We rent racing drones and goggles to novices and club racers at outdoor tracks. Most of our units crash every day, so we want one type that our own workshop can keep flying.

1. An FPV racing quadcopter, 250 mm between diagonally opposite motors, for the five-inch propellers with a 5 mm bore that we stock. We need about 300 a year.
2. Price: €600 each, delivered without battery, with any tooling included.
3. It must fit our cases, 340 x 340 x 155 mm inside, with propellers and aerials on.
4. At most 600 g with battery, before any action camera.
5. It must fly on our packs: four cells, 14.8 V, 1300 mAh, 72 x 35 x 33 mm, 155 g, XT60 plug. Customers change them without tools.
6. It carries an action camera of up to 120 g on a 15 mm strap. At race pace the craft leans about 30 degrees forward, and the camera must then look straight ahead.
7. Full thrust must be at least six times the weight with that camera.
8. The pilot gets live video on 5.8 GHz. The pilot's view must be adjustable by hand, from 25 to 45 degrees upward at least, and stay put in flight.
9. Control is on 2.4 GHz. The motors must stop if the link is lost.
10. Crash damage must be repairable piece by piece. Whatever carries a motor must be one spare that fits all four corners, and a motor should be changed on the bench within 30 minutes.
11. We change settings through a USB Micro-B cable, whose plug grip is 10.6 x 8.5 mm, without opening anything.
12. It works on dry days from 0 to 35 °C and lies in full sun between heats.

The designer's answer:

**What the craft must lift and survive**

I estimate 540 g ready to fly, against a first budget of 480 g, and size for the higher figure. With the 120 g camera that is 660 g, or 6.5 N. Six times this is 39 N, so each rotor must give 9.8 N. I use 14 N a rotor for the structure. The four together then pull at most 56 / 6.5 = 8.6 g, which makes the action camera weigh about 10 N.

**An X that fits the case**

A plus layout would put one motor straight ahead of the nose, where it takes every head-on blow alone. An X shares such blows between two arms, puts neighbouring rotors 177 mm apart and measures 304 mm over the propellers, with 50 mm between the discs.

A frame cut from one sheet would be stiff and cheap, but one bent corner would scrap all of it. I choose four equal arms between two centre plates.

The pack could sit on top, but the action camera and aerials need that place. It hangs under the centre on a rubber pad. The price of this is that the craft lands on its battery. A crushed pack can catch fire, and a bare one would meet every stone with its soft wrapping. So it lies in a tray of 3 mm polycarbonate, cut from sheet and bent up hot, 20 mm high before and behind the pack. The tray takes stones and edges in its place and spreads the blow, for 15 g and 3 mm of height. The strap is taped to its underside, so that no customer leaves it off. The pack's long sides stay bare, and a flat fall still presses on it through the tray, so before any craft is rented out the tray must pass crash tests. The case and the mass limit leave 14 mm and 60 g for a stouter one.

**Thrust without gears**

A five-inch disc has an area of 0.0127 m². Giving 9.8 N takes 9.8^1.5 / √(2 x 1.2 x 0.0127) = 176 W of ideal power, or 293 W at 60 % efficiency. At 28,000 rpm that is 0.10 N m. A 2207 motor of 2450 rpm a volt gives 3.9 mN m an ampere: after its own losses, about 0.11 N m at 30 A and 0.15 N m at 40 A. At the peak I expect about 12 N, still to be tested. At the mass limit, 720 g with the camera, each rotor must give 10.6 N. It drives the propeller directly, since a gear would only add something to break.

The motors are bought whole and balanced. Each shaft runs in two 684 bearings, and a shim and clip under the lower one take the thrust.

**Arms that bend where one can see it**

The arms are 7075-T6, 10 mm wide and 6 mm thick, with a 4 mm slot for the motor leads. At 14 N the section through the two inner root holes sees 14 x 84.6 = 1,184 N mm on 40.8 mm³, which is 29 MPa even without help from the plates. The alloy yields near 480 MPa. Carbon would save about 25 g, which the mass limit doesn't demand, and it splinters where aluminium shows a bend. Steel of the same section would add about 105 g and break the limit.

Three M3 screws hold each arm, and its inner end forks round a board screw. The arms are routed from plate, so inside corners are round and the only step is on one face.

**Two centre plates with different jobs**

The lower plate is 3 mm titanium, laser-cut. It holds the threads for all twelve arm screws, which must outlast many repairs, and lies between the pack and the capacitor. The upper plate is 1.5 mm phenolic laminate, because bare solder joints hang less than 3 mm above it. It is routed, like the deck.

**Power and control in one stack**

Speed controllers on the arms could be changed singly, but they would lie where the craft hits the ground. One four-channel board, 30 A and 40 A peak a channel, sits at the centre. The flight controller stands above it on rubber grommets, and the video transmitter on top. All share M3 screws on a 30.5 mm square.

Four motors at 40 A draw 160 A, while the XT60 is rated at 60 A. The flight controller therefore allows full current for 3 s and holds the ten-second mean to 60 A. There is no fuse.

Three leads from each motor run in one sleeve along the arm and under its root, then fan out up to the speed controller. They are soldered, which saves the mass and room of twelve connectors.

**A shell set for race pace**

The deck slopes 30 degrees, high at the nose, so it lies level when the craft leans 30 degrees forward. Slots of 16.6 mm take the camera's strap. The pod below is a teardrop leaning 20 degrees, nearly along the airflow.

The pod and camera cradle are printed in ASA, which stands the sun. A moulding tool of perhaps €6,000 would put €20 on each of the first 300 pods. Printing asks for 1.6 mm walls and heat-set inserts for the screws.

The pilot's camera tilts between two cheeks. Each pivot screw squeezes an O-ring of 1.5 mm cord into a 1.1 mm gap, so friction should hold any angle from 20 to 50 degrees. A toothed detent would offer only steps, and its printed teeth would wear.

**Aerials clear of the blades**

The video aerial stands at the low tail of the deck, where its cap reaches 141 mm above the ground. Near the high end it would reach about 176 mm and miss the case.

The two control aerials run up nylon tubes, 49 degrees apart, which pass the blade tips by about 10 mm. At 90 degrees apart they would pass within 2 mm.

**Putting it together and taking it apart**

Arms go between the plates, then motors, sleeved leads and the board stack. The pod is fitted out separately with receiver, aerial sockets and camera. Its looms are long enough for it to be held 50 mm above its seat while they are plugged in. It then drops over the boards and takes four screws from below. Deck, video aerial, propellers, battery and tray follow.

A propeller needs one 8 mm spanner. An arm needs the pod off, the stack apart and three joints unsoldered.

A motor changed that way could take more than 30 minutes. The workshop therefore leaves the pod on, cuts the three leads on the arm and solders the new motor's leads to them. Each joint has its own sleeve and lies 10 mm from the next in the arm's slot, where a later change opens it again. I reckon 6 minutes for propeller and screws, 12 for the leads and 3 to check which way the motor turns, 21 in all.

**Check against the brief**

1. Size class and propellers: met, 250 mm and a 5 mm shaft.
2. Price: not costed. Bought motors, printed shells and cut sheet without tooling serve it, but parts and labour must be summed against the €600 before release.
3. Case: met, 304 x 304 x 141 mm with the tray on.
4. Mass: about 540 g by estimate, tray included, which leaves 60 g; to be weighed.
5. Packs: met. The hook-and-loop strap, which also holds the tray, and the XT60 open by hand.
6. Action camera: met for strap and angle. The deck under 10 N is to be tested.
7. Thrust: 4 x 12 / 6.5 = 7.4 times the weight by estimate, or 4 x 12 / 7.1 = 6.8 times at the mass limit; to be tested.
8. Pilot's view: met for 5.8 GHz video and for tilt, 20 to 50 degrees. Its hold in flight and in a crash is to be tested. Most of Europe allows only 25 mW radiated on 5.8 GHz without a licence, so the 200 mW transmitter must be locked to that or changed.
9. Control: 2.4 GHz, met. On a lost link the flight controller stops the motors; to be tested on every craft before propellers go on.
10. Repair: one arm fits all corners, met. Frame parts, motors and boards come off singly, but the aerial tubes are glued into the pod, and a way to change one must be worked out. The motor change, with the leads joined on the arm, takes about 21 of the 30 minutes by estimate; to be tested.
11. USB: met, through a 13 x 10 mm window.
12. Sun and heat: ASA suits the sun. The speed controller's temperature in flight at 35 °C is to be tested. The pack's power at 0 °C and its heat in full sun aren't shown, and must be checked against its maker's limits.

Weak spots still open: a hard blow on a motor may crack the thin upper plate before the arm bends, and printed layers can split. Whichever fails in crash tests must be made thicker. A pack whose plug is wired in reverse destroys the boards. With no fuse that can also start a fire, so the workshop must check every pack's plug with a meter before its first use and after repair. The buyer has yet to be asked about this duty, and a fuse and a reversal guard for the supply leads must be worked out. A failed speed-controller channel costs the whole board.

design.py (build123d, millimetres) builds the pieces and their assembly, and ends with product, the parts list, where each made piece names the folder of its shop programs. Its other words: bodies: what moves as one, the first standing still; joins: how the copies of a body hold; joints: a tree, each at 0 in the pose drawn; holds_by: the pair that keeps a setting, or hand, or load; flexible: thin and springy; stops: copies that meet at the end of a range; cables: drawn only; order: each copy with the way it comes from, and how far; show: about six seconds of the product at work; in_place: wound, tied or threaded where it sits; yearly: how many are made in a year; spec: the ratings, loads, sizes and flows of such a product; drives: what moves each axis; tools: tool points with their payload; balances: it walks, flies, swims or balances. Part 1 of 2:

FILE: design.py
"""Juno, a 250 mm FPV racing quadcopter, ready to fly. The nose points to -y, so its left side is +x."""

import math
from itertools import accumulate

from build123d import *


UP = (Align.CENTER, Align.CENTER, Align.MIN)
DOWN = (Align.CENTER, Align.CENTER, Align.MAX)
SIDES = (-1, 1)

# Fasteners
M2, M3, M5 = 2, 3, 5
M2_FREE, M3_CLEAR, M3_FREE = 2.4, 3.2, 3.4  # the wider hole where a screw meets a printed piece
M3_AF, M3_NUT_H, M2_SUNK_D, M3_SUNK_D = 5.5, 2.4, 4.48, 6.72  # the heads of ISO 10642
M2_INSERT_D, INSERT_D, INSERT_L, PRINT_PLAY, BOSS_D, BOSS_H = 3, 4, 4, 0.3, 8, 5  # heat-set inserts
PRESS_NUT_D, PRESS_NUT_H, PRESS_NUT_HOLE, PRESS_NUT_KNURL, PRESS_NUT_SHANK = 5.6, 3, 4.2, 4.28, 1.4  # its knurl, 4.7 over the teeth, is drawn plain

# Battery, four cells of 1300 mAh, under the frame
PACK_W, PACK_L, PACK_H, PACK_R, PACK_Y = 35, 72, 33, 3, 2.5
TRAY_T, TRAY_H, TRAY_PLAY = 3, 20, 0.5  # the tray under the pack takes stones and edges in its place
PAD_W, PAD_L, PAD_T, PAD_R, PLUG_PAD_W, PLUG_PAD_L = 23, 33, 3, 3, 15, 23
XT60_T, XT60_W, XT60_L, XT60_NOSE, XT60_WALL, XT60_GRIP, XT60_PITCH, XT60_Z = 8.2, 15.6, 8, 7, 0.8, 0.03, 7.2, 23
STRAP_W, STRAP_T, STRAP_TAIL_X, STRAP_TAIL_Z = 12, 1, 32, 34

# Frame: r runs out along an arm from the centre, t across it
MOTOR_R = 125
ARM_W, ARM_T = 10, 6
LOWER_T, LOWER_WAIST = 3, 17.5  # the titanium plate under the arms
KEEL_W, KEEL_FRONT, KEEL_REAR, KEEL_CELL_Y = 16, -30, 35, -21  # its keel and pad bear the pack from end to end and shield the capacitor
UPPER_T, UPPER_WAIST = 1.5, 25
ROOT_R, ROOT_PITCH, LOBE_R, ROOT_TIP = 40.4, 6, 3.6, 50.2
NECK_R, NECK_T = 36.2, 6
ROOT_HOLES = [(ROOT_R, -ROOT_PITCH / 2), (ROOT_R, ROOT_PITCH / 2), (ROOT_R + ROOT_PITCH * math.sin(math.radians(60)), 0)]
STACK_PITCH = 30.5  # the standard square of 36 mm flight boards
STACK_R = STACK_PITCH / math.sqrt(2)
TANG_W = 7  # the arm ends in a fork round the stack screw
LEAD_SLOT_W, LEAD_SLOT_FROM, LEAD_SLOT_TO = 4, 53, 110
SEAT_R, SEAT_LOBE_R, SEAT_LOBE_W, SEAT_HOLE = 10, 14.3, 7.4, 8.2
SEAT_T, SEAT_FROM, SEAT_BLEND = 3, 111.5, 1  # the seat is thinned from below, where the screw heads lie
MOTOR_SCREW_R, MOTOR_SLOT_R = 8, 11.3  # slots for the 16 x 16 and 16 x 19 motor patterns and a 16 mm square
GUARD = [(8, 7.7), (12.4, 7.7), (19, 3.8)]  # from the motor's axis
GUARD_SLOT_R, GUARD_SLOT_L, GUARD_SLOT_W = 15.8, 7, 2.8
ROUT_R = 1.3
CORE_CELL, CORE_PITCH, SPOKE_CELL, SPOKE_CELL_R = 7.5, 10, 5, 30.5  # honeycomb of the centre plates
LEAD_WINDOW_X, LEAD_WINDOW_W, LEAD_WINDOW_L = 17.5, 8, 21.6  # motor leads rise through these
POD_FRONT, POD_REAR, APRON_W, APRON_RIM = (11.5, -24), (13.5, 27), 40, 4.5  # the pod's screws, in an apron at each end of the upper plate
POD_HOLES = [(side * x, y) for x, y in (POD_FRONT, POD_REAR) for side in SIDES]
BAY_X, BAY_FROM, FINGER_X, FINGER_END = (-9.9, 9.6), 16.5, 1.5, 26  # a bay for the capacitor, and beside it a finger that the battery leads are tied to
SUPPLY_D, TIE_Y, TIE_W, TIE_T, TIE_HEAD, TIE_SLOT = 3.4, 22, 2.5, 1, (5, 4.7, 3.6), (2.6, 5)  # 14 AWG leads and their cable tie
BAND_R, MOTOR_BAND_R, BAND_W, BAND_T = 53, 105, 5, 0.35
PHASE_D, SLEEVE_D, SLEEVE_T, SLEEVE_BEND, SLEEVE_SUNK = 1.6, 3.9, 0.2, 6, 2  # each motor's three leads lie in one sleeve, in the arm's slot
CORE_D, COAX_D, WHISKER_D = 0.8, 1.8, 0.9

Z_PAD = STRAP_T + TRAY_T + PACK_H
Z_LOWER = Z_PAD + PAD_T
Z_ARM = Z_LOWER + LOWER_T
Z_MOTOR = Z_ARM + ARM_T
Z_POD = Z_MOTOR + UPPER_T

# Pod: a teardrop turned about a leaning axis and cut flat for the deck; heights from its seat on the frame
POD_ROWS = [(-34, 0), (-32, 9.6), (-27, 17.3), (-19, 23.6), (-9, 27.4), (3, 28.5), (14, 28.1), (26, 26.3), (50, 18.9), (75, 9), (92, 2.2)]  # along the axis, radius
POD_TIP, POD_TAPER, POD_Y, POD_Z, POD_LEAN, POD_WALL = 93.5, 22, -12.5, 20.5, 20, 1.6
ROOM_END = 82
RIM_W = 0.8  # the rims round deck and hatch are nowhere thinner than two beads
NOTCH_Y, NOTCH_R = 40, 9  # the belly is cut away for frame and battery
HATCH_W, HATCH_R = 39, 4  # the floor's opening for the boards
USB_WINDOW = (13, 10)  # under the right flank, for the 10.6 x 8.5 grip of a USB Micro-B plug

# Deck: v runs down its slope from above the rotor centre, w stands square on it
DECK_Z, DECK_LEAN, DECK_T = 34.5, 30, 1.5
DECK_R, DECK_V, DECK_FLAT = 22.4, -4.9, 3.5
DECK_ARCS = [(120, 23), (55, 15)]  # radius and sweep of the flank's arcs
LEDGE_W, LEDGE_T, LEDGE_FRONT, LEDGE_REAR = 1.1, 1.8, -19, 43
CELL, CELL_PITCH, CELL_V, CELL_R, CELL_RIM, CELL_WEB = 8.9, 11.9, 0.4, 0.8, 2.7, 1.6
CROSS_SLOT_X, CROSS_SLOT_L, CROSS_SLOT_W, CROSS_SLOT_V = -7.6, 17, 2.2, (-14.5, 16)
STRAP_SLOT_X, STRAP_SLOT_L, STRAP_SLOT_W, STRAP_SLOT_V = 19.6, 16.6, 2.7, 0.7
DECK_SCREW_X, DECK_SCREW_V, DECK_SCREW_LAND = 8.8, -22.3, 3.1
PEEP_X, PEEP_V, PEEP_D = 6.5, 48.2, 2
SHELF = DECK_T + LEDGE_T

# Aerials
SMA_V, SMA_D, SMA_PITCH, SMA_HOLE, SMA_AF = 50.3, 6.35, 0.706, 6.5, 8  # SMA, 1/4-36 UNS
SMA_STUD, SMA_WASHER_D, SMA_WASHER_T, SMA_NUT_H, SMA_PLUG_W, SMA_PLUG_H = 8.5, 9.6, 0.5, 1.7, 3, 8.3
SMA_SEAT, SMA_HEX_H, SMA_ELBOW, SMA_FERRULE, SMA_BOSS_D, SMA_RECESS_D = 5, 2, 9.7, 7, 16, 13  # the jack's hexagon is keyed in a boss, and a nut under the deck holds it there
STALK_D, FERRULE_D, FERRULE_TOP = 3.8, 4.8, 28.5
CAP_W, CAP_D, CAP_TOP_D, CAP_H, CAP_DISH_D, CAP_DISH = 74, 33.6, 25.5, 13, 13, 1.7
TUBE_D, TUBE_WALL, TUBE_L, TUBE_X, TUBE_V, TUBE_SPLAY, TUBE_SUNK = 2.8, 0.6, 69.5, 3.5, 62.5, 24.5, 3.5
FUNNEL_D, FUNNEL_L = 4.5, 3  # leads each whisker into its tube
TIP_D, TIP_L, TIP_BORE, TIP_GRIP = 4.7, 10, 8, 0.4

# Camera: its origin is the tilt axis, z its line of sight
CAMERA_Y, CAMERA_Z, CAMERA_TILT, CAMERA_SWING = -31.6, 36, 35, 15
LENS_D, LENS_FACE, LENS_HEAD, GLASS_D = 17, 15.4, 6, 14
BARREL_D, BARREL_PITCH, BARREL_IN, BARREL_SEAT = 12, 0.5, 3.5, 4.5  # the M12 x 0.5 lens mount
RING_D, RING_FROM, RING_H, RING_NOTCHES = 15.2, 5.6, 3, 24
CAMERA_W, CAMERA_NECK_D, CAMERA_LUG, CAMERA_CASE_FROM, CAMERA_CASE_L = 19, 14, 5.5, 11, 5.1  # 19 mm micro camera
EYE_W, EYE_ABOVE, EYE_BELOW = 17.6, 9.2, 12.3
CHEEK_T, CHEEK_R, CRADLE_W, CRADLE_DROP, CRADLE_BOSS_D = 1.7, 3.2, 5, 26, 6.6  # the cradle that the camera tilts in
EAR_X, EAR_V, EAR_D = 14.5, -17.5, 6  # its own two screws, under the deck
SHOULDER_D, SHOULDER_L, SHOULDER_HEAD_D, SHOULDER_HEAD_H, SHOULDER_THREAD, CORD = 3, 2.5, 5.5, 1.5, 3.5, 1.5  # each pivot squeezes an O-ring by 27 %
CORD_SEAT_D, CORD_SEAT = 8, 0.3  # the ring lies in a spot face, which keeps it and the screw's head off the pod's wall

# Motor 2207, 12 slots and 14 poles, bought whole and balanced
BASE_D, BASE_T, BASE_SCALLOP_R, BASE_SCALLOP_AT = 24, 3.5, 7, 13.6
STEM_D, STEM_TOP, STEM_STEP_D, STEM_BORE = 10.6, 13.5, 12, 8
BEARING_BORE, BEARING_D, BEARING_W, BEARING_RACE = 4, 9, 4, 5.6  # 684
JOURNAL_D = BEARING_BORE - 0.005  # g5: the rotor slides out once its clip is off
STATOR_D, STATOR_Z, STATOR_H, STATOR_YOKE, TOOTH_W, SHOE_T, SLOT_GAP, SLOTS = 22, 6.4, 7, 12.8, 1.8, 0.7, 1.3, 12
COIL_FROM, COIL_TO, COIL_W, COIL_RISE = 7, 10, 3.6, 1.5
BELL_D, RING_BORE, RING_Z, RING_TOP = 27.9, 26, 5, 15
MAGNET_T, MAGNET_H, MAGNET_ARC, POLES, GLUE = 1.8, 7.5, 21, 14, 0.04
SPACER_FINGER = (0.4, 0.9, 2)  # one stands between each two magnets
SPIGOT_Z, SPIGOT_BORE, BELL_ROOF, BELL_RIM, BELL_CROWN = 13.6, 24, 15.9, 17.2, 18.2
PROP_SEAT, PROP_SEAT_D = 19.2, 11
WINDOWS, WINDOW_FROM, WINDOW_TO, SPOKE_W, WINDOW_R = 6, 6.2, 11.6, 2.2, 1.3
SHAFT_TOP, SHAFT_END, SHAFT_BORE, SHAFT_BORE_L = 32.2, -2.2, 2.5, 10
HUB_BORE, COLLAR_D, COLLAR_Z, STEP_D = 5.5, 7.6, 14.2, 5.4
SHIM_T, CLIP_T, CLIP_GROOVE, CLIP_D, GROOVE_W = 0.4, 0.6, 3.2, 7, 0.65  # DIN 6799 3.2
LEAD_IN = 0.3

# Propeller 5 x 4.4 inch, bought
PROP_HUB_D, PROP_HUB_H, PROP_BORE, BLADES, BLADE_CAMBER, TRAILING_T, ROOT_BLEND = 13, 7, 5.1, 3, 0.035, 0.25, 1
BLADE_ROWS = [  # radius; leading and trailing edge across; their heights; thickness
    (3, 2.8, -4.8, 4.2, 2.6, 3.2), (7, 3.4, -5.8, 4.8, 1.8, 2.8), (11, 6, -6.7, 5.8, 0.4, 2.1), (17, 7.5, -8.6, 6.3, -1, 1.7),
    (23, 7.2, -9.8, 6.3, -1.5, 1.5), (30, 6.4, -9.4, 6.1, -1.1, 1.4), (39, 5.4, -8, 5.9, 0.2, 1.2), (48, 4.4, -6, 5.7, 1.9, 1),
    (56.5, 3.4, -3.2, 5.6, 3.5, 0.8), (60.5, 2.4, -1.7, 5.5, 4.3, 0.6), (62.4, 0.7, -1.9, 5.2, 4.5, 0.5), (63.4, -1.2, -2.4, 4.9, 4.6, 0.4)]
PROP_NUT_AF, PROP_NUT_FLANGE, PROP_NUT_HEX, PROP_NUT_H = 8, 11.4, 4, 5.5
ROTORS = {"front right": (225, 44.5), "front left": (315, 16.5), "rear left": (45, 106.5), "rear right": (135, 73.5)}  # bearing of the arm, of a blade

# Board stack
BOARD_W, BOARD_R, ESC_T, FC_T, VTX_W, VTX_T = 38, 3.75, 1.6, 1.2, 36, 1.6
SPACER_D, SPACER_H, GROMMET_HOLE, GROMMET_D, GROMMET_LIP = 6, 3, 4, 6.4, 1.7
PHASE_X, PHASE_PITCH, PHASE_HOLE = 17.2, 3.9, 1.2
INLET_X, INLET_Y, INLET_HOLE = (2.2, 7.8), 16.2, 3.4  # minus and plus
CAPACITOR_D, CAPACITOR_L, CAPACITOR_PITCH, CAPACITOR_HOLE, CAPACITOR_X, CAPACITOR_Y, CAPACITOR_LEG_Y = 10, 12.5, 5, 0.8, -4.7, 19.5, 17.8
BED_W, BED_L, BED_H, BED_T = 6, 9, 1.6, 0.4  # silicone between the capacitor and the keel
SOCKET_Y, SOCKET_H, SOCKET_PITCH = 15.6, 2.9, 1  # JST-SH
FC_SOCKETS = {"speed controller": (-3.5, -1), "camera": (5.5, -1), "receiver": (5.5, 1), "transmitter": (-5, 1)}  # x, and the edge it faces
MMCX_X, MMCX_Y, MMCX_W, MMCX_H, MMCX_PIN_D, MMCX_PIN_L, MMCX_FERRULE = -13.2, -7, 3.5, 3.4, 2.4, 2.7, 7  # upright MMCX socket, reached through the pod's open top
RX_L, RX_W, RX_T, RX_X, RX_AT, TAPE_T = 21.5, 12, 3, 24.2, 11, 0.8  # on a flat inside the pod's left flank
Z_ESC = Z_POD + PRESS_NUT_H
Z_CAPACITOR = Z_ARM + BED_T + CAPACITOR_D / 2
Z_SLEEVE = Z_LOWER - SLEEVE_D / 2 - 0.1
Z_GROMMET = Z_ESC + ESC_T + SPACER_H
Z_FC = Z_GROMMET + GROMMET_LIP
Z_VTX = Z_FC + FC_T + GROMMET_LIP + SPACER_H

DECK = Plane(origin=(0, 0, DECK_Z), x_dir=(1, 0, 0), z_dir=Vector(0, 0, 1).rotate(Axis.X, -DECK_LEAN))
SIGHT = Plane(origin=(0, CAMERA_Y, CAMERA_Z), x_dir=(1, 0, 0), z_dir=Vector(0, -1, 0).rotate(Axis.X, -CAMERA_TILT))
TEARDROP = Plane(origin=(0, POD_Y, POD_Z), x_dir=Vector(0, 1, 0).rotate(Axis.X, -POD_LEAN), z_dir=(-1, 0, 0))
RX_SEAT = Plane(origin=TEARDROP.from_local_coords((RX_AT, 0, -RX_X)), x_dir=TEARDROP.x_dir, z_dir=(1, 0, 0))
DECK_HOLES = [(side * DECK_SCREW_X, DECK_SCREW_V) for side in SIDES]
EAR_HOLES = [(side * EAR_X, EAR_V) for side in SIDES]
TUBE_SEATS = [Location((side * TUBE_X, TUBE_V, 0), (0, side * TUBE_SPLAY, 0)) * Pos(0, 0, -TUBE_SUNK) for side in SIDES]
PIVOT = DECK.to_local_coords(SIGHT.origin)


def turned(profile):
    """The section of a round piece, from (radius, z) corners."""
    with BuildSketch(Plane.XZ, mode=Mode.PRIVATE) as section:
        with BuildLine():
            Polyline(*profile, close=True)
        make_face()
    return section.sketch


def eased(face, inner, outer):
    """The face with its inside and outside corners rounded."""
    with BuildSketch(mode=Mode.PRIVATE) as outline:
        add(face)
        if inner:
            offset(amount=inner)
        offset(amount=-inner - outer)
        offset(amount=outer)
    return outline.sketch


def cell(across, corner):
    with BuildSketch(mode=Mode.PRIVATE) as hexagon:
        RegularPolygon(across / 2, 6, major_radius=False, rotation=30)
        fillet(hexagon.vertices(), corner)
    return hexagon.sketch


def root_face():
    """The head that three screws hold, alike on the arms and both centre plates."""
    with BuildSketch(mode=Mode.PRIVATE) as root:
        half = [(NECK_R - 1, NECK_T - 0.5), (ROOT_R, NECK_T), (ROOT_TIP, ARM_W / 2)]
        Polygon(*[(r, -t) for r, t in half], *half[::-1], align=None)
        with Locations(*ROOT_HOLES[:2]):
            Circle(LOBE_R)
    return root.sketch


def cross_face(waist, *more):
    """A centre plate's outline: four roots joined by hollow arcs, and any more faces."""
    neck = Vector(NECK_R, -NECK_T).rotate(Axis.Z, 45)
    arc = ((neck.X - waist) ** 2 + neck.Y**2) / (2 * (neck.X - waist))
    with BuildSketch(mode=Mode.PRIVATE) as cross:
        Circle(neck.length)
        with PolarLocations(waist + arc, 4):
            Circle(arc, mode=Mode.SUBTRACT)
        with PolarLocations(0, 4, 45):
            add(root_face())
        for face in more:
            add(face)
    return eased(cross.sketch, 2, 0.8)


def keel_face():
    with BuildSketch(mode=Mode.PRIVATE) as keel, Locations((0, (KEEL_FRONT + KEEL_REAR) / 2)):
        RectangleRounded(KEEL_W, KEEL_REAR - KEEL_FRONT, PAD_R)
    return keel.sketch


def make_lower_plate():
    with BuildPart() as plate:
        with BuildSketch():
            add(cross_face(LOWER_WAIST, keel_face()))
            add(cell(CORE_CELL, ROUT_R), mode=Mode.SUBTRACT)
            with PolarLocations(CORE_PITCH, 6):
                add(cell(CORE_CELL, ROUT_R), mode=Mode.SUBTRACT)
            with Locations((0, KEEL_CELL_Y)):
                add(cell(CORE_CELL, ROUT_R), mode=Mode.SUBTRACT)
            with PolarLocations(SPOKE_CELL_R, 4, 45):
                add(cell(SPOKE_CELL, ROUT_R), rotation=30, mode=Mode.SUBTRACT)
        extrude(amount=LOWER_T)
        with PolarLocations(0, 4, 45), Locations(*ROOT_HOLES):
            Hole(M3 / 2)  # tapped; the screws' tips stay 0.5 inside, clear of the leads
        with Locations(-Plane.XY), GridLocations(STACK_PITCH, STACK_PITCH, 2, 2):
            CounterSinkHole(M3_CLEAR / 2, M3_SUNK_D / 2, counter_sink_angle=90)  # no head stands out toward the pack
    return plate.part


def make_upper_plate():
    front, rear, (right, left) = POD_FRONT[1] - APRON_RIM, POD_REAR[1] + APRON_RIM, BAY_X
    with BuildSketch() as aprons, Locations((0, (front + rear) / 2)):
        Rectangle(APRON_W, rear - front)
    with BuildSketch() as outline:
        add(cross_face(UPPER_WAIST, aprons.sketch))
        Polygon((right, BAY_FROM), (FINGER_X, BAY_FROM), (FINGER_X, FINGER_END), (left, FINGER_END), (left, rear), (right, rear), align=None, mode=Mode.SUBTRACT)
        fillet(outline.vertices().filter_by_position(Axis.X, right, left).filter_by_position(Axis.Y, BAY_FROM, rear), ROUT_R)
    with BuildPart() as plate:
        with BuildSketch():
            add(outline.sketch)
            add(cell(CORE_CELL, ROUT_R), mode=Mode.SUBTRACT)
            with GridLocations(CORE_PITCH, CORE_PITCH * math.sqrt(3), 2, 2):
                add(cell(CORE_CELL, ROUT_R), mode=Mode.SUBTRACT)
            with GridLocations(2 * LEAD_WINDOW_X, 0, 2, 1):
                RectangleRounded(LEAD_WINDOW_W, LEAD_WINDOW_L, ROUT_R, mode=Mode.SUBTRACT)
            with Locations((FINGER_X + 2 * SUPPLY_D + TIE_SLOT[0] / 2, TIE_Y)):
                SlotOverall(TIE_SLOT[1], TIE_SLOT[0], rotation=90, mode=Mode.SUBTRACT)
        extrude(amount=UPPER_T)
        with PolarLocations(0, 4, 45), Locations(*ROOT_HOLES):
            Hole(M3_CLEAR / 2)
        with GridLocations(STACK_PITCH, STACK_PITCH, 2, 2):
            Hole(PRESS_NUT_HOLE / 2)
        with Locations(*POD_HOLES):
            Hole(M3_FREE / 2)
    return plate.part


def make_arm():
    """Its origin is the frame's centre."""
    with BuildSketch() as outline:
        with Locations(((STACK_R + ROOT_R) / 2, 0)):
            SlotCenterToCenter(ROOT_R - STACK_R, TANG_W)
        add(root_face())
        with Locations((ROOT_R, 0)):
            Rectangle(MOTOR_R - ROOT_R, ARM_W, align=(Align.MIN, Align.CENTER))
        with Locations((MOTOR_R, 0)):
            Circle(SEAT_R)
            with PolarLocations(0, 2, 45, 180):
                Rectangle(2 * SEAT_LOBE_R, SEAT_LOBE_W)
            Polygon(*[(r, -t) for r, t in GUARD], *GUARD[::-1], align=None)
    with BuildPart() as arm:
        with BuildSketch():
            add(eased(outline.sketch, ROUT_R, ROUT_R))
            with Locations((STACK_R - TANG_W / 2, 0)):
                SlotCenterToCenter(TANG_W, M3_CLEAR, mode=Mode.SUBTRACT)
            with Locations(((LEAD_SLOT_FROM + LEAD_SLOT_TO) / 2, 0)):
                SlotOverall(LEAD_SLOT_TO - LEAD_SLOT_FROM, LEAD_SLOT_W, mode=Mode.SUBTRACT)
            with Locations((MOTOR_R, 0)):
                Circle(SEAT_HOLE / 2, mode=Mode.SUBTRACT)
                with PolarLocations((MOTOR_SCREW_R + MOTOR_SLOT_R) / 2, 4, 45):
                    SlotCenterToCenter(MOTOR_SLOT_R - MOTOR_SCREW_R, M3_CLEAR, mode=Mode.SUBTRACT)
                with Locations((GUARD_SLOT_R, 0)):
                    SlotOverall(GUARD_SLOT_L, GUARD_SLOT_W, rotation=90, mode=Mode.SUBTRACT)
        extrude(amount=ARM_T)
        with BuildSketch(Plane.XZ) as step:
            with Locations((SEAT_FROM, ARM_T - SEAT_T)):
                Rectangle(MOTOR_R, ARM_T, align=(Align.MIN, Align.MAX))
            fillet(step.vertices().sort_by_distance((SEAT_FROM, ARM_T))[0], SEAT_BLEND)
        extrude(amount=SEAT_LOBE_R + SEAT_LOBE_W, both=True, mode=Mode.SUBTRACT)
        with Locations(*ROOT_HOLES):
            Hole(M3_CLEAR / 2)
    return arm.part


def deck_face(inset=0.0):
    """The deck's teardrop outline, drawn in by inset."""
    with BuildSketch(mode=Mode.PRIVATE) as outline:
        with BuildLine():
            edge = CenterArc((0, DECK_V), DECK_R - inset, -90, 90)
            edge = PolarLine(edge @ 1, DECK_FLAT, 90)
            for radius, sweep in DECK_ARCS:
                edge = JernArc(edge @ 1, edge % 1, radius - inset, sweep)
            rest = 90 - sum(sweep for _, sweep in DECK_ARCS)
            JernArc(edge @ 1, edge % 1, (edge @ 1).X / math.sin(math.radians(rest)), rest)
            mirror(about=Plane.YZ)
        make_face()
    return outline.sketch


def deck_slots(more=0.0):
    with BuildSketch(mode=Mode.PRIVATE) as slots:
        with Locations(*[(CROSS_SLOT_X, v) for v in CROSS_SLOT_V]):
            SlotOverall(CROSS_SLOT_L + 2 * more, CROSS_SLOT_W + 2 * more)
        with Locations(*[(side * STRAP_SLOT_X, STRAP_SLOT_V) for side in SIDES]):
            SlotOverall(STRAP_SLOT_L + 2 * more, STRAP_SLOT_W + 2 * more, rotation=90)  # for an action camera's strap
    return slots.sketch


def make_deck():
    """Its top face is z = 0."""
    with BuildSketch() as cells:
        with Locations(*[((k + row % 2 / 2) * CELL_PITCH, CELL_V + row * CELL_PITCH * math.sin(math.radians(60))) for row in range(-2, 5) for k in range(-2, 2)]):
            RegularPolygon(CELL / 2, 6, major_radius=False, rotation=30)
        add(deck_face(CELL_RIM), mode=Mode.INTERSECT)
        add(deck_slots(CELL_WEB), mode=Mode.SUBTRACT)
        with Locations(*DECK_HOLES):
            Circle(DECK_SCREW_LAND, mode=Mode.SUBTRACT)
        with Locations((0, SMA_V)):
            Circle(SMA_WASHER_D / 2 + CELL_WEB, mode=Mode.SUBTRACT)
    with BuildPart() as deck:
        with BuildSketch():
            add(deck_face())
            for opening in cells.faces():
                if opening.area > (3 * CELL_R) ** 2:
                    add(eased(opening, 0, CELL_R), mode=Mode.SUBTRACT)
            add(deck_slots(), mode=Mode.SUBTRACT)
        extrude(amount=-DECK_T)
        with Locations(*DECK_HOLES):
            Hole(M3_CLEAR / 2)
        with Locations(*[(side * PEEP_X, PEEP_V) for side in SIDES]):
            Hole(PEEP_D / 2)
        with Locations((0, SMA_V)):
            Hole(SMA_HOLE / 2)
    return deck.part


def flank(points):
    """A fair curve from the nose, square to the axis, back to the tail's taper."""
    run = [0, *accumulate((b - a).length for a, b in zip(points, points[1:]))]
    return Edge.make_spline(points, [Vector(0, 1), Vector(1, 0).rotate(Axis.Z, -POD_TAPER)], parameters=run, scale=False)


def teardrop(wall=0.0):
    """The pod's skin, or the room inside a wall of that thickness."""
    curve = flank([Vector(*row) for row in POD_ROWS])
    if wall:
        inside = [curve @ (k / 20) + (curve % (k / 20)).rotate(Axis.Z, -90) * wall for k in range(21)]
        curve = flank([point for point in inside if point.X < ROOM_END])
    with BuildPart(mode=Mode.PRIVATE) as drop:
        with BuildSketch(TEARDROP):
            with BuildLine():
                add(curve)
                end = Line(curve @ 1, ((curve @ 1).X, 0)) if wall else TangentArc(curve @ 1, (POD_TIP, 0), tangent=curve % 1)
                Line(end @ 1, curve @ 0)
            make_face()
        revolve(axis=Axis(TEARDROP.origin, TEARDROP.x_dir))
    return drop.part


def make_pod():
    """Its origin is the middle of its seat on the frame."""
    with BuildSketch() as opening:
        add(deck_face(LEDGE_W))
        with Locations((0, (LEDGE_FRONT + LEDGE_REAR) / 2)):
            Rectangle(60, LEDGE_REAR - LEDGE_FRONT, mode=Mode.INTERSECT)
        with Locations((0, DECK_SCREW_V + 2)):
            RectangleRounded(2 * DECK_SCREW_X - CRADLE_BOSS_D, 9, 2)
        with Locations(*EAR_HOLES):
            Circle(EAR_D / 2 + PRINT_PLAY, mode=Mode.SUBTRACT)
    with BuildPart() as room:
        add(teardrop(POD_WALL))
        split(bisect_by=DECK.offset(-SHELF), keep=Keep.BOTTOM)
        split(bisect_by=RX_SEAT, keep=Keep.BOTTOM)  # the receiver's flat
        with BuildSketch(Plane.XY.offset(POD_WALL)), Locations((0, POD_REAR[1])):
            Rectangle(80, 80, align=(Align.CENTER, Align.MAX))
        extrude(amount=-DECK_Z, mode=Mode.SUBTRACT)  # floor
        with BuildSketch():
            with Locations((POD_REAR[0] + HATCH_W / 2, POD_REAR[1])):
                SlotCenterToCenter(HATCH_W, BOSS_D)
            with Locations((POD_FRONT[0] - BOSS_D / 2, POD_FRONT[1] + BOSS_D / 2)):
                RectangleRounded(HATCH_W, HATCH_W, BOSS_D / 2, align=(Align.MIN, Align.MAX))
            mirror(about=Plane.YZ)
        extrude(amount=BOSS_H, mode=Mode.SUBTRACT)  # a lug from each screw to the wall
        with Locations(DECK.location * Pos(0, TUBE_V, 0)):
            Box(4 * TUBE_D, 2 * TUBE_D, BOSS_H + 0.5, align=DOWN, mode=Mode.SUBTRACT)  # stock round the aerial sockets
        with Locations(DECK.location * Pos(0, SMA_V, 0)):
            Cylinder(SMA_BOSS_D / 2, SMA_SEAT + SMA_HEX_H, align=DOWN, mode=Mode.SUBTRACT)
    with BuildPart() as pod:
        add(teardrop())
        split(bisect_by=DECK, keep=Keep.BOTTOM)
        with BuildSketch(DECK):
            add(deck_face(-PRINT_PLAY - RIM_W))
        extrude(amount=-SHELF)
        with BuildSketch(Plane.YZ) as notch:
            with Locations((NOTCH_Y, 0)):
                Rectangle(120, 40, align=(Align.MAX, Align.MAX))
            fillet(notch.vertices().sort_by_distance((NOTCH_Y, 0))[0], NOTCH_R)
        extrude(amount=40, both=True, mode=Mode.SUBTRACT)
        with BuildSketch():
            RectangleRounded(HATCH_W + 2 * RIM_W, HATCH_W + 2 * RIM_W, HATCH_R + RIM_W)
        extrude(amount=POD_WALL)
        add(room.part, mode=Mode.SUBTRACT)
        with BuildSketch(DECK):
            add(deck_face(-PRINT_PLAY))
        extrude(amount=-DECK_T, mode=Mode.SUBTRACT)  # the deck lies flush
        with BuildSketch(DECK):
            add(eased(opening.sketch, 0, 1))
        extrude(amount=-SHELF - 0.2, mode=Mode.SUBTRACT)
        with BuildSketch():
            RectangleRounded(HATCH_W, HATCH_W, HATCH_R)
            for x, y in (POD_FRONT, POD_REAR):  # the pod drops over the leads and the capacitor
                with Locations((0, y / 2)):
                    RectangleRounded(2 * x - BOSS_D, abs(y) + BOSS_D, 2)
        extrude(amount=POD_WALL + 0.2, mode=Mode.SUBTRACT)
        with BuildSketch(SIGHT.offset(-2)), Locations((0, (EYE_ABOVE - EYE_BELOW) / 2)):
            SlotOverall(EYE_ABOVE + EYE_BELOW, EYE_W, rotation=90)  # room for the lens to tilt
        extrude(amount=LENS_FACE + 5, mode=Mode.SUBTRACT)
        with BuildSketch(Plane.YZ.offset(-HATCH_W / 2)), Locations((0, Z_FC + FC_T + 1.3 - Z_POD)):
            RectangleRounded(*USB_WINDOW, 2.5)
        extrude(amount=-15, mode=Mode.SUBTRACT)
        with Locations(*POD_HOLES):
            Cylinder(INSERT_D / 2, INSERT_L, align=UP, mode=Mode.SUBTRACT)
            Cylinder(M3_FREE / 2, BOSS_H, align=UP, mode=Mode.SUBTRACT)
        with BuildSketch(DECK.offset(-SMA_SEAT)), Locations((0, SMA_V)):
            RegularPolygon((SMA_AF + 0.2) / 2, 6, major_radius=False)
        extrude(amount=-SMA_HEX_H, mode=Mode.SUBTRACT)
        with Locations(DECK.offset(-DECK_T)):
            with Locations(*DECK_HOLES):
                Cylinder(M3_FREE / 2, LEDGE_T + 0.2, align=DOWN, mode=Mode.SUBTRACT)
            with Locations(*EAR_HOLES):
                CounterSinkHole(M2_FREE / 2, M2_SUNK_D / 2, LEDGE_T + 0.2, 90)
            with Locations((0, SMA_V)):
                Cylinder(SMA_RECESS_D / 2, SMA_NUT_H, align=DOWN, mode=Mode.SUBTRACT)  # room for the nut and its socket spanner
                Cylinder((SMA_HOLE + PRINT_PLAY) / 2, SMA_SEAT, align=DOWN, mode=Mode.SUBTRACT)
        with Locations(DECK), Locations(*TUBE_SEATS):
            Cylinder((TUBE_D + PRINT_PLAY) / 2, 3 * TUBE_SUNK, align=UP, mode=Mode.SUBTRACT)
            Cone(FUNNEL_D / 2, TUBE_D / 2 - TUBE_WALL, FUNNEL_L, align=DOWN, mode=Mode.SUBTRACT)
    return pod.part


def make_camera_cradle():
    """A U that two ears hold under the pod's ledge and that takes the deck's screws, in the deck's coordinates."""
    inner, outer = CAMERA_W / 2, CAMERA_W / 2 + CHEEK_T
    with BuildPart() as cradle:
        with BuildSketch(Plane.YZ) as cheek:
            front, rear, nose = DECK_SCREW_V - CRADLE_W / 2, DECK_SCREW_V + CRADLE_W / 2, PIVOT.Y - CHEEK_R
            Polygon((rear, -SHELF), (front, -SHELF), (nose, PIVOT.Z + 1.5), (nose, PIVOT.Z - 1.5), (PIVOT.Y, -CRADLE_DROP), (PIVOT.Y + CRADLE_W, -CRADLE_DROP), (rear, -SHELF - BOSS_H), align=None)
            fillet(cheek.vertices().filter_by_position(Axis.Y, -CRADLE_DROP + 1, -SHELF - 1), 3)
        extrude(amount=outer, both=True)
        with BuildSketch(Plane.XY.offset(-SHELF)):
            for boss, ear in zip(DECK_HOLES, EAR_HOLES):
                SlotCenterPoint((Vector(boss) + ear) / 2, ear, EAR_D)
        extrude(amount=-BOSS_H)
        with BuildSketch(Plane.XZ) as gap:
            Rectangle(2 * inner, CRADLE_DROP - CHEEK_T, align=(Align.CENTER, Align.MAX))
            fillet(gap.vertices().group_by(Axis.Y)[0], 1)
        extrude(amount=60, mode=Mode.SUBTRACT)
        with Locations((0, 0, -SHELF)):
            with Locations(*DECK_HOLES):
                Cylinder(CRADLE_BOSS_D / 2, BOSS_H, align=DOWN)
                Cylinder(INSERT_D / 2, INSERT_L, align=DOWN, mode=Mode.SUBTRACT)
                Cylinder(M3_FREE / 2, BOSS_H + 0.5, align=DOWN, mode=Mode.SUBTRACT)
            with Locations(*EAR_HOLES):
                Cylinder(M2_INSERT_D / 2, BOSS_H, align=DOWN, mode=Mode.SUBTRACT)
        with Locations(Location(PIVOT, (0, 90, 0))):
            Hole((SHOULDER_D + PRINT_PLAY) / 2)
            with Locations(*[(0, 0, side * outer) for side in SIDES]):
                Cylinder(CORD_SEAT_D / 2, 2 * CORD_SEAT, mode=Mode.SUBTRACT)
    return cradle.part


PHASE_PADS = [(side * PHASE_X, (k - 2.5) * PHASE_PITCH) for side in SIDES for k in range(6)]


def make_speed_controller():
    with BuildPart() as board:
        with BuildSketch():
            RectangleRounded(BOARD_W, BOARD_W, BOARD_R)
        extrude(amount=ESC_T)
        with GridLocations(STACK_PITCH, STACK_PITCH, 2, 2):
            Hole(M3_CLEAR / 2)
        with Locations(*PHASE_PADS):
            Hole(PHASE_HOLE / 2)
        with Locations(*[(x, INLET_Y) for x in INLET_X]):
            Hole(INLET_HOLE / 2)
        with Locations(*[(CAPACITOR_X + side * CAPACITOR_PITCH / 2, CAPACITOR_LEG_Y) for side in SIDES]):
            Hole(CAPACITOR_HOLE / 2)
    return board.part


def make_flight_controller():
    with BuildPart() as board:
        with BuildSketch():
            RectangleRounded(BOARD_W, BOARD_W, BOARD_R)
        extrude(amount=FC_T)
        with GridLocations(STACK_PITCH, STACK_PITCH, 2, 2):
            Hole(GROMMET_HOLE / 2)
    return board.part


def make_aerial_tube():
    with BuildPart() as tube:
        with BuildSketch():
            Circle(TUBE_D / 2)
            Circle(TUBE_D / 2 - TUBE_WALL, mode=Mode.SUBTRACT)
        extrude(amount=TUBE_L)
    return tube.part


def make_battery_pad():
    with BuildSketch() as outline:
        RectangleRounded(PAD_W, PAD_L, PAD_R)
        add(keel_face())
    with BuildPart() as pad:
        with BuildSketch():
            add(outline.sketch)
            with Locations((0, 0), (0, KEEL_CELL_Y)):
                add(cell(CORE_CELL, ROUT_R), mode=Mode.SUBTRACT)
        extrude(amount=PAD_T)
    return pad.part


def make_plug_pad():
    with BuildPart() as pad:
        with BuildSketch():
            RectangleRounded(PLUG_PAD_W, PLUG_PAD_L, PAD_R)
        extrude(amount=PAD_T)
    return pad.part


def make_battery_tray():
    """Bent up before and behind the pack; its origin is the middle of its floor's top."""
    inside = PACK_L + 2 * TRAY_PLAY
    with BuildPart() as tray:
        with BuildSketch(Plane.YZ), Locations((0, TRAY_H)):
            RectangleRounded(inside + 2 * TRAY_T, 2 * (TRAY_H + TRAY_T), PACK_R + TRAY_T)
            RectangleRounded(inside, 2 * TRAY_H, PACK_R, mode=Mode.SUBTRACT)
            Rectangle(2 * inside, 2 * TRAY_H, align=(Align.CENTER, Align.MIN), mode=Mode.SUBTRACT)
        extrude(amount=PACK_W / 2, both=True)
        fillet(tray.edges().filter_by(Axis.Y).group_by(Axis.Z)[-1], PACK_R)
    return tray.part


# Bought parts


def make_ring(outside, bore, height, way=UP):
    """A washer, spacer, insert or bearing ring."""
    with BuildPart() as ring:
        Cylinder(outside / 2, height, align=way)
        Hole(bore / 2)
    return ring.part


def make_button_screw(length):
    with BuildPart() as screw:
        with BuildSketch(Plane.XZ):
            with BuildLine():
                Polyline((1.4, 1.65), (0, 1.65), (0, -length), (1.15, -length), (M3 / 2, 0.35 - length), (M3 / 2, 0), (2.85, 0), (2.85, 0.25))
                RadiusArc((2.85, 0.25), (1.4, 1.65), -3)
            make_face()
        revolve(axis=Axis.Z)
        with BuildSketch(Plane.XY.offset(1.65)):
            RegularPolygon(1, 6, major_radius=False)
        extrude(amount=-1.2, mode=Mode.SUBTRACT)
    return screw.part


def make_countersunk_screw(d, length, head, key):
    with BuildPart() as screw:
        revolve(turned([(0, 0), (head / 2, 0), (d / 2, (d - head) / 2), (d / 2, 0.1 * d - length), (0.4 * d, -length), (0, -length)]), Axis.Z)
        with BuildSketch():
            RegularPolygon(key / 2, 6, major_radius=False)
        extrude(amount=-0.4 * d, mode=Mode.SUBTRACT)
    return screw.part


def make_cap_screw(d, length, head, key):
    with BuildPart() as screw:
        Cylinder(d / 2, length, align=DOWN)
        Cylinder(head / 2, d, align=UP)
        chamfer(screw.edges().group_by(Axis.Z)[-1] + screw.edges().group_by(Axis.Z)[0], 0.1 * d)
        with BuildSketch(Plane.XY.offset(d)):
            RegularPolygon(key / 2, 6, major_radius=False)
        extrude(amount=-0.55 * d, mode=Mode.SUBTRACT)
    return screw.part


def make_shoulder_screw():
    """Its shoulder seats on z = 0."""
    top = SHOULDER_L + SHOULDER_HEAD_H
    with BuildPart() as screw:
        Cylinder(M2 / 2, SHOULDER_THREAD, align=DOWN)
        Cylinder(SHOULDER_D / 2, SHOULDER_L, align=UP)
        with Locations((0, 0, top)):
            Cylinder(SHOULDER_HEAD_D / 2, SHOULDER_HEAD_H, align=DOWN)
        fillet(screw.edges().group_by(Axis.Z)[-1], SHOULDER_HEAD_H - 0.2)  # pan head
        chamfer(screw.edges().group_by(Axis.Z)[0], 0.2)
        with BuildSketch(Plane.XY.offset(top)):
            RegularPolygon(1, 6, major_radius=False)
        extrude(amount=-1.2, mode=Mode.SUBTRACT)
    return screw.part


def make_friction_ring():
    with BuildPart() as ring:
        Torus((SHOULDER_D + CORD) / 2, CORD / 2)
    return ring.part


def make_press_nut():
    with BuildPart() as nut:
        Cylinder(PRESS_NUT_D / 2, PRESS_NUT_H, align=UP)
        Cylinder(PRESS_NUT_KNURL / 2, PRESS_NUT_SHANK, align=DOWN)
        Hole(M3 / 2)
    return nut.part


def make_nut(across, bore, height):
    with BuildPart() as nut:
        with BuildSketch():
            RegularPolygon(across / 2, 6, major_radius=False)
        extrude(amount=height)
        edge, corner = 0.48 * across, 0.6 * across
        revolve(turned([(bore / 2, 0), (edge, 0), (corner, 0.06 * across), (corner, height - 0.06 * across), (edge, height), (bore / 2, height)]), Axis.Z, mode=Mode.INTERSECT)
    return nut.part


def make_propeller_nut():
    with BuildPart() as nut:
        add(make_nut(PROP_NUT_AF, M5, PROP_NUT_HEX))
        crown = PROP_NUT_AF / 2 - 0.2
        revolve(turned([(M5 / 2, 0), (PROP_NUT_FLANGE / 2, 0), (PROP_NUT_FLANGE / 2, 0.6), (crown, 1.5), (crown, PROP_NUT_H - 0.6), (crown - 0.6, PROP_NUT_H), (M5 / 2, PROP_NUT_H)]), Axis.Z)
    return nut.part


def blade_point(row, u, face):
    """A point of a blade's aerofoil, u of the way from its round nose to its trailing edge, on the top face (1) or the bottom one (-1)."""
    _, lead, trail, lead_z, trail_z, thick = row
    nose, chord = Vector(lead, lead_z), Vector(trail - lead, trail_z - lead_z)
    half = 1.3 * (thick - TRAILING_T / 3) * math.sqrt(u) * (1 - u) + TRAILING_T / 2 * u
    return nose + chord * u + chord.normalized().rotate(Axis.Z, -90) * (4 * BLADE_CAMBER * chord.length * u * (1 - u) + face * half)


def make_propeller_ccw():
    stations = [(k / 6) ** 2 for k in range(7)]
    with BuildPart() as blade:
        for row in BLADE_ROWS:
            with BuildSketch(Plane.YZ.offset(row[0])):
                with BuildLine():
                    skin = Spline(*[blade_point(row, u, 1) for u in stations[:0:-1]], *[blade_point(row, u, -1) for u in stations])
                    Line(skin @ 0, skin @ 1)
                make_face()
        loft()
    with BuildPart() as propeller:
        Cylinder(PROP_HUB_D / 2, PROP_HUB_H, align=UP)
        with PolarLocations(0, BLADES):
            add(blade.part)
        hub = propeller.faces().filter_by(GeomType.CYLINDER)
        fillet(hub.edges().filter_by(GeomType.BSPLINE), ROOT_BLEND)
        Hole(PROP_BORE / 2)  # on the M5 shaft
    return propeller.part


def make_propeller_cw():
    with BuildPart() as propeller:
        mirror(make_propeller_ccw(), Plane.XZ)
    return propeller.part


BASE_OUTSIDE = [(BASE_D / 2 - LEAD_IN, 0), (BASE_D / 2, LEAD_IN), (BASE_D / 2, BASE_T), (STEM_STEP_D / 2, BASE_T), (STEM_STEP_D / 2, STATOR_Z),
                (STEM_D / 2, STATOR_Z), (STEM_D / 2, STEM_TOP - 0.2), (STEM_D / 2 - 0.2, STEM_TOP)]
BASE_INSIDE = [(BEARING_D / 2 + LEAD_IN, STEM_TOP), (BEARING_D / 2, STEM_TOP - LEAD_IN), (BEARING_D / 2, STEM_TOP - BEARING_W), (STEM_BORE / 2, STEM_TOP - BEARING_W),
               (STEM_BORE / 2, BEARING_W), (BEARING_D / 2, BEARING_W), (BEARING_D / 2, LEAD_IN), (BEARING_D / 2 + LEAD_IN, 0)]


def make_motor_base():
    with BuildPart() as base:
        revolve(turned(BASE_OUTSIDE + BASE_INSIDE), Axis.Z)
        with PolarLocations(BASE_SCALLOP_AT, 4):
            Hole(BASE_SCALLOP_R)  # air, and the way out for the leads
        with PolarLocations(MOTOR_SCREW_R, 4, 45):
            Hole(M3 / 2)  # tapped, the 16 x 16 motor pattern
    return base.part


BELL_TOP = [(BELL_D / 2, RING_TOP), (BELL_D / 2, BELL_RIM - 0.8), (BELL_D / 2 - 0.8, BELL_RIM), (PROP_SEAT_D / 2 + 0.5, BELL_CROWN), (PROP_SEAT_D / 2, PROP_SEAT)]
BELL_SPIGOT = [((RING_BORE - GLUE) / 2 - LEAD_IN, SPIGOT_Z), ((RING_BORE - GLUE) / 2, SPIGOT_Z + LEAD_IN), ((RING_BORE - GLUE) / 2, RING_TOP)]
BELL_INSIDE = [(HUB_BORE / 2, PROP_SEAT), (HUB_BORE / 2, BELL_ROOF + LEAD_IN), (HUB_BORE / 2 + LEAD_IN, BELL_ROOF), (SPIGOT_BORE / 2, BELL_ROOF), (SPIGOT_BORE / 2, SPIGOT_Z)]


def bell_windows():
    with BuildSketch(mode=Mode.PRIVATE) as windows:
        Circle(WINDOW_TO)
        Circle(WINDOW_FROM, mode=Mode.SUBTRACT)
        with PolarLocations(WINDOW_TO, WINDOWS):
            Rectangle(2 * WINDOW_TO, SPOKE_W, mode=Mode.SUBTRACT)
        fillet(windows.vertices(), WINDOW_R)
    return windows.sketch


def make_motor_bell():
    with BuildPart() as bell:
        revolve(turned(BELL_SPIGOT + BELL_TOP + BELL_INSIDE), Axis.Z)
        extrude(bell_windows(), PROP_SEAT, dir=(0, 0, 1), mode=Mode.SUBTRACT)
        with Locations((0, 0, SPIGOT_Z)), PolarLocations(SPIGOT_BORE / 2 + 0.2, POLES, (360 / POLES + MAGNET_ARC) / 2):
            Box(*SPACER_FINGER, align=(Align.MIN, Align.CENTER, Align.MAX))
    return bell.part


def make_flux_ring():
    with BuildPart() as ring:
        with BuildSketch(Plane.XY.offset(RING_Z)):
            Circle(BELL_D / 2)
            Circle(RING_BORE / 2, mode=Mode.SUBTRACT)
        extrude(amount=RING_TOP - RING_Z)
        chamfer(ring.edges().group_by(Axis.Z)[-1].sort_by(SortBy.RADIUS)[0], 0.2)
    return ring.part


SHAFT_UPPER = [(M5 / 2 - 0.5, SHAFT_TOP), (M5 / 2, SHAFT_TOP - 0.5), (M5 / 2, PROP_SEAT), (HUB_BORE / 2, PROP_SEAT), (HUB_BORE / 2, BELL_ROOF),
               (COLLAR_D / 2, BELL_ROOF), (COLLAR_D / 2, COLLAR_Z)]
SHAFT_LOWER = [(STEP_D / 2, COLLAR_Z), (STEP_D / 2, STEM_TOP), (JOURNAL_D / 2, STEM_TOP), (JOURNAL_D / 2, SHAFT_END + LEAD_IN), (JOURNAL_D / 2 - LEAD_IN, SHAFT_END)]


def make_motor_shaft():
    with BuildPart() as shaft:
        revolve(turned([(0, SHAFT_TOP), *SHAFT_UPPER, *SHAFT_LOWER, (0, SHAFT_END)]), Axis.Z)
        with BuildSketch(Plane.XY.offset(-SHIM_T - CLIP_T)):
            Circle(BEARING_BORE)
            Circle(CLIP_GROOVE / 2, mode=Mode.SUBTRACT)
        extrude(amount=GROOVE_W, mode=Mode.SUBTRACT)
        with Locations((0, 0, SHAFT_TOP)):
            Hole(SHAFT_BORE / 2, SHAFT_BORE_L)
    return shaft.part


def make_stator_core():
    with BuildPart() as core:
        with BuildSketch(Plane.XY.offset(STATOR_Z)):
            Circle(STATOR_D / 2)
            Circle(STATOR_D / 2 - SHOE_T, mode=Mode.SUBTRACT)
            with PolarLocations(STATOR_D / 2, SLOTS, 180 / SLOTS):
                Rectangle(4 * SHOE_T, SLOT_GAP, mode=Mode.SUBTRACT)
            with PolarLocations(0, SLOTS):
                Rectangle((STATOR_D - SHOE_T) / 2, TOOTH_W, align=(Align.MIN, Align.CENTER))
            Circle(STATOR_YOKE / 2)
            Circle((STEM_D + GLUE) / 2, mode=Mode.SUBTRACT)
        extrude(amount=STATOR_H)
    return core.part


def make_stator_winding():
    """Twelve coils, linked under the yoke."""
    with BuildPart() as coil:
        with BuildSketch(Plane.YZ.offset(COIL_FROM)), Locations((0, STATOR_Z + STATOR_H / 2)):
            RectangleRounded(COIL_W, STATOR_H + 2 * COIL_RISE, COIL_RISE)
            Rectangle(TOOTH_W, STATOR_H, mode=Mode.SUBTRACT)
        extrude(amount=COIL_TO - COIL_FROM)
    with BuildPart() as winding:
        with PolarLocations(0, SLOTS):
            add(coil.part)
        with BuildSketch(Plane.XY.offset(STATOR_Z - 1)):
            Circle(COIL_FROM + 0.5)
            Circle(COIL_FROM - 0.5, mode=Mode.SUBTRACT)
        extrude(amount=0.7)
    return winding.part


def make_magnet():
    with BuildPart() as magnet:
        back = (RING_BORE - GLUE) / 2
        revolve(turned([(back - MAGNET_T, SPIGOT_Z - MAGNET_H), (back, SPIGOT_Z - MAGNET_H), (back, SPIGOT_Z), (back - MAGNET_T, SPIGOT_Z)]), Axis.Z, MAGNET_ARC)
    return magnet.part


def make_shaft_clip():
    with BuildPart() as clip:
        with BuildSketch():
            Circle(CLIP_D / 2)
            Circle(CLIP_GROOVE / 2, mode=Mode.SUBTRACT)
            Polygon((0, -1.3), (CLIP_D, -2.2), (CLIP_D, 2.2), (0, 1.3), align=None, mode=Mode.SUBTRACT)
        extrude(amount=CLIP_T)
    return clip.part


def make_grommet():
    with BuildPart() as grommet:
        lip, neck, top = GROMMET_D / 2, GROMMET_HOLE / 2, 2 * GROMMET_LIP + FC_T
        revolve(turned([(M3 / 2 + 0.05, 0), (lip, 0), (lip, GROMMET_LIP), (neck, GROMMET_LIP), (neck, GROMMET_LIP + FC_T), (lip, GROMMET_LIP + FC_T), (lip, top), (M3 / 2 + 0.05, top)]), Axis.Z)
    return grommet.part


def make_capacitor():
    """It lies behind the speed controller, in the upper centre plate's bay; its origin is the middle of its sealed end."""
    rise, leg_y = Z_ESC + ESC_T + 0.6 - Z_CAPACITOR, CAPACITOR_LEG_Y - CAPACITOR_Y
    with BuildPart() as capacitor:
        Cylinder(CAPACITOR_D / 2, CAPACITOR_L, rotation=(-90, 0, 0), align=UP)
        fillet(capacitor.edges().filter_by(GeomType.CIRCLE), 0.6)
        for x in (-CAPACITOR_PITCH / 2, CAPACITOR_PITCH / 2):
            with BuildLine():
                leg = FilletPolyline((x, 1, 0), (x, leg_y, 0), (x, leg_y, rise), radius=0.8)
            with BuildSketch(Plane(leg @ 0, z_dir=leg % 0)):
                Circle(0.3)
            sweep()
    return capacitor.part


def make_capacitor_bed():
    with BuildPart() as bed:
        Box(BED_W, BED_L, BED_H, align=UP)
        with Locations((0, 0, BED_T + CAPACITOR_D / 2)):
            Cylinder(CAPACITOR_D / 2, BED_L, rotation=(90, 0, 0), mode=Mode.SUBTRACT)
    return bed.part


def make_transmitter():
    with BuildPart() as board:
        with BuildSketch():
            RectangleRounded(VTX_W, VTX_W, (VTX_W - STACK_PITCH) / 2)
        extrude(amount=VTX_T)
        with GridLocations(STACK_PITCH, STACK_PITCH, 2, 2):
            Hole(M3_CLEAR / 2)
        with Locations((0, 0, VTX_T)):
            with Locations((FC_SOCKETS["transmitter"][0], SOCKET_Y)):
                Box(6, 4.2, SOCKET_H, align=UP)  # supply and video socket
            with Locations((MMCX_X, MMCX_Y, MMCX_H)):
                Box(MMCX_W, MMCX_W, MMCX_H, align=DOWN)
                Hole(MMCX_PIN_D / 2, MMCX_PIN_L + 0.2)  # aerial socket
            with Locations((13.5, -4), (-13.5, 3), (4, -13.5)):
                Box(5, 7, 2, align=UP)  # coil, channel display and button
    return board.part


def make_transmitter_shield():
    with BuildPart() as shield:
        with Locations((0, 1, VTX_T)):
            Box(19, 20, 2.4, align=UP)
        fillet(shield.edges().filter_by(Axis.Z), 0.8)
    return shield.part


def make_aerial_plug():
    """The MMCX elbow on the pigtail; z = 0 is its socket's mouth."""
    with BuildPart() as plug:
        Box(MMCX_W, MMCX_W, MMCX_W, align=UP)
        Cylinder(MMCX_PIN_D / 2 + 0.01, MMCX_PIN_L, align=DOWN)
        with Locations((0, 0, MMCX_W / 2)):
            Cylinder(1.3, MMCX_FERRULE, rotation=(0, 90, 0), align=UP)  # crimp ferrule
    return plug.part


def make_receiver():
    """Its taped face is z = 0."""
    with BuildPart() as receiver:
        Box(RX_L - 2, RX_W - 2, TAPE_T, align=DOWN)
        with BuildSketch(Plane.XY.offset(-TAPE_T)):
            RectangleRounded(RX_L, RX_W, 1)
        extrude(amount=-RX_T)
    return receiver.part

def make_camera():
    with BuildPart() as camera:
        with BuildSketch(Plane.XY.offset(-CAMERA_CASE_FROM)):
            RectangleRounded(CAMERA_W, CAMERA_W, 2.5)
        extrude(amount=-CAMERA_CASE_L)
        with BuildSketch(Plane.XY.offset(RING_FROM)):
            Circle(CAMERA_NECK_D / 2)
        extrude(amount=-RING_FROM - CAMERA_CASE_FROM)
        with Locations(Plane.YZ):
            Cylinder(CAMERA_LUG / 2, CAMERA_W)
        with Locations(*[Plane.YZ.offset(side * CAMERA_W / 2) for side in SIDES]):
            Cylinder(M2 / 2, 8, mode=Mode.SUBTRACT)  # tapped, 4 deep
        with Locations((0, 0, RING_FROM)):
            Cylinder(BARREL_D / 2, BARREL_SEAT, align=DOWN, mode=Mode.SUBTRACT)
    return camera.part


GLASS_RIM = [(0, LENS_FACE - 2.2), (GLASS_D / 2 + 0.5, LENS_FACE - 2.2), (GLASS_D / 2 + 0.5, LENS_FACE - 1.2), (GLASS_D / 2, LENS_FACE - 1.2)]


def make_lens():
    barrel, rim, head = BARREL_D / 2, LENS_D / 2, LENS_FACE - LENS_HEAD
    with BuildPart() as lens:
        with BuildSketch(Plane.XY.offset(RING_FROM)):
            Circle(RING_D / 2)
            with PolarLocations(RING_D / 2, RING_NOTCHES):
                Circle(0.45, mode=Mode.SUBTRACT)
        extrude(amount=RING_H)  # lock ring
        revolve(turned([(0, RING_FROM - BARREL_IN), (barrel, RING_FROM - BARREL_IN), (barrel, head - 0.8), (rim - 1.2, head - 0.8), (rim, head + 1), (rim, LENS_FACE - 0.3), (rim - 0.3, LENS_FACE),
                        (GLASS_D / 2, LENS_FACE), *GLASS_RIM[::-1]]), Axis.Z)
    return lens.part


def make_lens_glass():
    with BuildPart() as glass:
        with BuildSketch(Plane.XZ):
            with BuildLine():
                Polyline((0, LENS_FACE + 0.2), *GLASS_RIM)
                TangentArc((0, LENS_FACE + 0.2), GLASS_RIM[-1], tangent=(1, 0))
            make_face()
        revolve(axis=Axis.Z)
    return glass.part


def make_sma_jack():
    """An elbow bulkhead jack; z = 0 is the deck's top."""
    with BuildPart() as jack:
        with BuildSketch(Plane.XY.offset(-SMA_SEAT)):
            RegularPolygon(SMA_AF / 2, 6, major_radius=False)
        extrude(amount=-SMA_HEX_H)
        with Locations((0, 0, SMA_STUD)):
            Cylinder(SMA_D / 2, SMA_STUD + SMA_SEAT, align=DOWN)
        with Locations((0, 0, -SMA_ELBOW)):
            Box(5.6, 5.6, 2 * (SMA_ELBOW - SMA_SEAT - SMA_HEX_H))
            Cylinder(1.5, SMA_FERRULE, rotation=(90, 0, 0), align=UP)  # crimp ferrule
    return jack.part


def make_sma_plug():
    with BuildPart() as plug:
        with Locations((0, 0, SMA_PLUG_W + 1.5)):
            add(make_nut(SMA_AF, STALK_D, SMA_PLUG_H - 1.5))
        with Locations((0, 0, SMA_PLUG_W)):
            Cylinder(SMA_AF / 2 - 0.2, 1.5, align=UP)
            Cylinder(SMA_D / 2, SMA_STUD - SMA_PLUG_W, align=UP, mode=Mode.SUBTRACT)
    return plug.part


def make_video_aerial():
    """Coaxial stalk and the cap over its circularly polarised element."""
    stalk, rim, top, foot = STALK_D / 2, CAP_D / 2, CAP_W + CAP_H, SMA_PLUG_W + SMA_PLUG_H
    with BuildPart() as aerial:
        with BuildSketch(Plane.XZ) as section:
            with BuildLine():
                Polyline((0, SMA_STUD + 0.2), (stalk, SMA_STUD + 0.2), (stalk, foot), (FERRULE_D / 2, foot), (FERRULE_D / 2, FERRULE_TOP), (stalk, FERRULE_TOP),
                         (stalk, CAP_W - 6), (stalk + 1.5, CAP_W - 2.5), (rim - 1, CAP_W - 1), (rim, CAP_W),
                         (CAP_TOP_D / 2, top), (CAP_DISH_D / 2 + 2, top), (CAP_DISH_D / 2, top - CAP_DISH), (0, top - CAP_DISH), close=True)
            make_face()
            fillet(section.vertices().sort_by_distance((CAP_TOP_D / 2, top))[0], 4)
            fillet(section.vertices().sort_by_distance((CAP_DISH_D / 2 + 2, top))[0], 2.5)
            fillet(section.vertices().sort_by_distance((rim, CAP_W))[0], 0.8)
        revolve(axis=Axis.Z)
    return aerial.part


def make_tube_cap():
    """Its origin is the tube's end."""
    with BuildPart() as cap:
        with Locations((0, 0, -TIP_BORE)):
            Cylinder(TIP_D / 2, TIP_L, align=UP)
        fillet(cap.edges().group_by(Axis.Z)[-1], 2)
        chamfer(cap.edges().group_by(Axis.Z)[0], 0.4)
        Cylinder((TUBE_D - TIP_GRIP) / 2, TIP_BORE, align=DOWN, mode=Mode.SUBTRACT)  # it stretches over the tube
    return cap.part


def on_arm(r, z):
    """A point over the rear left arm's middle line."""
    return Vector(r, 0, z).rotate(Axis.Z, 45)


# A motor's leads run from its windings into the arm's slot, down under the root and round the lower plate's edge
LEAD_RUN = [on_arm(116, Z_MOTOR + 4.3), on_arm(MOTOR_BAND_R - BAND_W / 2, Z_MOTOR - SLEEVE_SUNK), on_arm(66, Z_MOTOR - SLEEVE_SUNK), on_arm(54, Z_SLEEVE), on_arm(36, Z_SLEEVE),
            Vector(23, 12.5, Z_SLEEVE), Vector(22, 9.5, 42)]
FANS = [(240, 3, (19, 3, 48.5)), (120, 1.5, (17.5, 5, 48.5)), (0, 3.5, (17, 9, 49.5))]  # each lead's place in the sleeve, its straight after it, and its last bend


def make_band(half):
    """Tape round the arm and its sleeve, from half of their outline; z = 0 is the arm's underside."""
    with BuildPart() as band:
        with BuildSketch(Plane.YZ):
            bundle = Polygon(*half, *[(-t, z) for t, z in half[::-1]], align=None)
            offset(amount=BAND_T)
            add(bundle, mode=Mode.SUBTRACT)
        extrude(amount=BAND_W / 2, both=True)
    return band.part


def make_lead_band():
    return make_band([(SLEEVE_D / 3, Z_SLEEVE - SLEEVE_D / 2 - Z_ARM), (ARM_W / 2, 0), (ARM_W / 2, ARM_T)])


def make_motor_band():
    return make_band([(ARM_W / 2, 0), (ARM_W / 2, ARM_T), (SLEEVE_D / 3, ARM_T + SLEEVE_D / 2 + 0.2)])


def make_lead_sleeve():
    """For the rear left and front right arms; its origin is the floor under the frame's centre."""
    with BuildPart() as sleeve:
        with BuildLine():
            run = FilletPolyline(LEAD_RUN[1] + (LEAD_RUN[0] - LEAD_RUN[1]).normalized() * (BAND_W - 1), *LEAD_RUN[1:], radius=SLEEVE_BEND)
        with BuildSketch(Plane(run @ 0, z_dir=run % 0)):
            Circle(SLEEVE_D / 2)
            Circle(SLEEVE_D / 2 - SLEEVE_T, mode=Mode.SUBTRACT)
        sweep()
    return sleeve.part


def make_lead_sleeve_mirrored():
    with BuildPart() as sleeve:
        mirror(make_lead_sleeve(), Plane.YZ)
    return sleeve.part


def make_lead_tie():
    """Drawn tight round both battery leads and the upper plate's finger; z = 0 is the plate's top."""
    with BuildSketch(Plane.XZ) as bundle:
        with Locations((0, SUPPLY_D)):
            Rectangle(2 * SUPPLY_D, SUPPLY_D + UPPER_T, align=(Align.CENTER, Align.MAX))
        fillet(bundle.vertices().group_by(Axis.Y)[-1], SUPPLY_D / 2)
    with BuildPart() as tie:
        with BuildSketch(Plane.XZ):
            add(bundle.sketch_local)
            offset(amount=TIE_T)
            add(bundle.sketch_local, mode=Mode.SUBTRACT)
        extrude(amount=TIE_W / 2, both=True)
        with Locations((0, 0, SUPPLY_D)):
            Box(*TIE_HEAD, align=UP)
            with Locations((0, 0, TIE_T)):
                Box(2 * TIE_T, TIE_W + 0.6, TIE_HEAD[2], align=UP, mode=Mode.SUBTRACT)  # the ratchet's slot
    return tie.part
